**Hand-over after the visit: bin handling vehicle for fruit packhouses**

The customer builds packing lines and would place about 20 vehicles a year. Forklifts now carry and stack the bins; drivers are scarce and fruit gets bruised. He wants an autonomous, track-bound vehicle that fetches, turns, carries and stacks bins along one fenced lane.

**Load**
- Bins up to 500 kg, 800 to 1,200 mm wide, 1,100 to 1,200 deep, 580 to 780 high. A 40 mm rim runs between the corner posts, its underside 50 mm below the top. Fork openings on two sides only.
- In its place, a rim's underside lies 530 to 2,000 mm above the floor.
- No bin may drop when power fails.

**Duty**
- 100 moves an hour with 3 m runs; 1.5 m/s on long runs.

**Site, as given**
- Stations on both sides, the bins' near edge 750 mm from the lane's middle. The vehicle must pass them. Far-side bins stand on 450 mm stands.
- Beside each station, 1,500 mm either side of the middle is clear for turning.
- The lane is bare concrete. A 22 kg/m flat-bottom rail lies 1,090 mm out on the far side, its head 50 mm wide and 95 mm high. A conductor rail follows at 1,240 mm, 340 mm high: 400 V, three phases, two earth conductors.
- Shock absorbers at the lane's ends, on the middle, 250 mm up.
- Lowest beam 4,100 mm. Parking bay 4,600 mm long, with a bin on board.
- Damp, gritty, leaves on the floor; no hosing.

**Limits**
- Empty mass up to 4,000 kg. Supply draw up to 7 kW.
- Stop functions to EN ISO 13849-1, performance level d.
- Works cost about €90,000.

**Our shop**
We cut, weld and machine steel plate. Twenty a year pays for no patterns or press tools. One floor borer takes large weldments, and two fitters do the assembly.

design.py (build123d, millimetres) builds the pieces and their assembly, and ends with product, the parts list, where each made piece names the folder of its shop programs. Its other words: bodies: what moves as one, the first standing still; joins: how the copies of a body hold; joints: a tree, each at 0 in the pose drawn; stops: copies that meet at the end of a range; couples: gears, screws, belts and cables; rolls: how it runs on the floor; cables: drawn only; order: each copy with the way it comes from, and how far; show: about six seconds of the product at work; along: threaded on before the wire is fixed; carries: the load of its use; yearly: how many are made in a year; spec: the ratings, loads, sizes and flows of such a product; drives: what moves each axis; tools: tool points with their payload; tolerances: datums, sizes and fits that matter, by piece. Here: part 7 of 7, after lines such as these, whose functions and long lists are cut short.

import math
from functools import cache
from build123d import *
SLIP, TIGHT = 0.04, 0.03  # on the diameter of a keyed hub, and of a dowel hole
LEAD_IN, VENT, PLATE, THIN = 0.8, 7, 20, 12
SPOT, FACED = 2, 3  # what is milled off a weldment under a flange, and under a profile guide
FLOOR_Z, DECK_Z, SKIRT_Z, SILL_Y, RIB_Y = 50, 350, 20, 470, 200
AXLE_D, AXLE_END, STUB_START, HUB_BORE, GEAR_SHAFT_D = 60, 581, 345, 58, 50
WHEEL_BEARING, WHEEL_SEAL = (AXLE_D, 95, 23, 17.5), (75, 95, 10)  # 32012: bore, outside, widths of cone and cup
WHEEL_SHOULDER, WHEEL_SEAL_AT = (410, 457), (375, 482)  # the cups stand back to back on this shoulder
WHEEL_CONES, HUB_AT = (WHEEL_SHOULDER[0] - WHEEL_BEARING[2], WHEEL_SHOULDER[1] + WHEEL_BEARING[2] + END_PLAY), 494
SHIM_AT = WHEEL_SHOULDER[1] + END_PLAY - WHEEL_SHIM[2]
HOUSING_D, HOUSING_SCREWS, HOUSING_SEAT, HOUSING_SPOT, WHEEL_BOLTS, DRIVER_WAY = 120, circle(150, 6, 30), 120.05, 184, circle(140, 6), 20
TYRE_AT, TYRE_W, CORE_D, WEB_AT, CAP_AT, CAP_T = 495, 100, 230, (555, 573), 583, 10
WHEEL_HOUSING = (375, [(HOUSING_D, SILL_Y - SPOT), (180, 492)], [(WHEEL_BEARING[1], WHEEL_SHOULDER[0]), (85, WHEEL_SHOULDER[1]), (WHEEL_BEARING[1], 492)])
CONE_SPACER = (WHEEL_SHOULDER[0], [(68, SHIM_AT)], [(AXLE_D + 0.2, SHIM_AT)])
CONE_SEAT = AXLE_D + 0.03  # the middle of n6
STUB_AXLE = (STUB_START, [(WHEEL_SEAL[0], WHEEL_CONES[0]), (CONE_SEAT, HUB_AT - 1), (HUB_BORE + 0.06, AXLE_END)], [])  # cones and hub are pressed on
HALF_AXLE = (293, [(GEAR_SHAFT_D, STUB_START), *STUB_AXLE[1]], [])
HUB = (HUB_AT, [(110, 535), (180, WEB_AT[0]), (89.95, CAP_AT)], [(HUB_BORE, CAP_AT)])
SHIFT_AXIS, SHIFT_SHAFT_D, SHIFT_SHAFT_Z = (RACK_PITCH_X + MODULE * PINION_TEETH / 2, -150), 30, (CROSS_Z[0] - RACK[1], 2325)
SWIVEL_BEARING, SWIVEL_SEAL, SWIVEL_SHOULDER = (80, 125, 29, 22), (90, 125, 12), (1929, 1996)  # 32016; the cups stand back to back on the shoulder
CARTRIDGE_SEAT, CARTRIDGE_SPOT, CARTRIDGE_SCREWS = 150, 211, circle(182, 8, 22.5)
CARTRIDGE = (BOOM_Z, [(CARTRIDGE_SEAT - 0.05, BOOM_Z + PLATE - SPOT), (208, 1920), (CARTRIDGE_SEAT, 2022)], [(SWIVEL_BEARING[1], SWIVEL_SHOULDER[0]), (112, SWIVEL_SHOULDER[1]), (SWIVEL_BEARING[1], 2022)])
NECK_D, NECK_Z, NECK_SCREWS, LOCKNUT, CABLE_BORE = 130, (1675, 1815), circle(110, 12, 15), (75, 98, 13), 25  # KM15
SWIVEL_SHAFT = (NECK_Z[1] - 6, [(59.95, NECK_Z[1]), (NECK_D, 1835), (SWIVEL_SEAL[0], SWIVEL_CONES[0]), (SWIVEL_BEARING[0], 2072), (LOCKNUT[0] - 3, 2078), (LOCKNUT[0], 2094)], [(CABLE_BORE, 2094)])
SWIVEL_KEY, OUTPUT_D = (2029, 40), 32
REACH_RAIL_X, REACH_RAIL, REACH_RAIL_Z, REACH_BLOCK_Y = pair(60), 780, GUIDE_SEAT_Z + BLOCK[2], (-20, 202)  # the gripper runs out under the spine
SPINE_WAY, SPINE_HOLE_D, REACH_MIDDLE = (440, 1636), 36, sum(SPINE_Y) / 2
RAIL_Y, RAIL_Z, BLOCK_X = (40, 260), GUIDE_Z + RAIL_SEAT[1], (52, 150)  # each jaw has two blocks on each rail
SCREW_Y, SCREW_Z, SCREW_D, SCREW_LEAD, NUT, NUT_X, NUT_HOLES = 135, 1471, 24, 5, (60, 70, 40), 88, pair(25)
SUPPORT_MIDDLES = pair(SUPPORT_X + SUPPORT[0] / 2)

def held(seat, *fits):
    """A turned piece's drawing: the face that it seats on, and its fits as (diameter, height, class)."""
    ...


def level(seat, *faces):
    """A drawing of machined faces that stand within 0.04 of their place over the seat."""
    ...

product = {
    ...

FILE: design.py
    "tolerances": {
        "Wheel housing": held((0, 85, SILL_Y - SPOT - WHEEL_HOUSING[0]), (WHEEL_BEARING[1], 25, "M7"), (WHEEL_BEARING[1], 92, "M7"), (HOUSING_D, 85, "h6")),
        **{name: held((0, 34, WHEEL_CONES[0] - start), (CONE_SEAT, WHEEL_SHOULDER[0] - start, "js6"), (steps[-1][0], WEB_AT[0] - start, "h6")) for name, (start, steps, _) in (("Half axle", HALF_AXLE), ("Stub axle", STUB_AXLE))},
        "Hub": held((0, 85, WEB_AT[0] - HUB[0]), (HUB_BORE, 15, "H7"), (HUB[1][-1][0], 75, "h7")),
        "Seal sleeve": held((0, 34, 0), (CONE_SEAT + SLIP, 7, "H7"), (WHEEL_SEAL[0], 7, "h9")),
        "Cone spacer": level((0, 32, 0), (0, 32, SHIM_AT - CONE_SPACER[0])),
        "Axle plate": held((0, 88, PLATE - SPOT), (HOUSING_SEAT, 9, "H8")),
        "Housing base": held((0, 101, PLATE - SPOT), (CARTRIDGE_SEAT, 9, "H8")),
        "Guide plate": level((0, RAIL_Y[1], FACED), (0, RAIL_Y[0], FACED), (SUPPORT_MIDDLES[1], SCREW_Y, FACED)),
        "Spine floor": level(*[(x, REACH_MIDDLE, FACED) for x in REACH_RAIL_X]),
        "Cartridge": held((0, 98, PLATE - SPOT), (SWIVEL_BEARING[1], 30, "M7"), (SWIVEL_BEARING[1], 122, "M7"), (CARTRIDGE[1][0][0], 10, "h6")),
        "Swivel shaft": held((0, 62, NECK_Z[1] - SWIVEL_SHAFT[0]), (SWIVEL_BEARING[0], 105, "js6"), (SWIVEL_SHAFT[1][0][0], 3, "h6")),
        "Swivel wheel": held((0, 46, 0), (SWIVEL_BEARING[0] + SLIP, 20, "H7")),
        "Swivel pinion": held((0, 22, 0), (OUTPUT_D + SLIP, 20, "H7")),
        "Shift pinion": held((0, 30, 0), (SHIFT_SHAFT_D + SLIP, 20, "H7")),
        "together": [["Housing lid", "Housing side"], ["Mast foot", "Deck plate"], ["Drive plate", "Nose plate"], ["Weight channel", "Back plate"], ["Rack", "Cross channel"]],
    },
    "spec": {"grams": 3000000, "volts": 400, "watts": 7000},
}
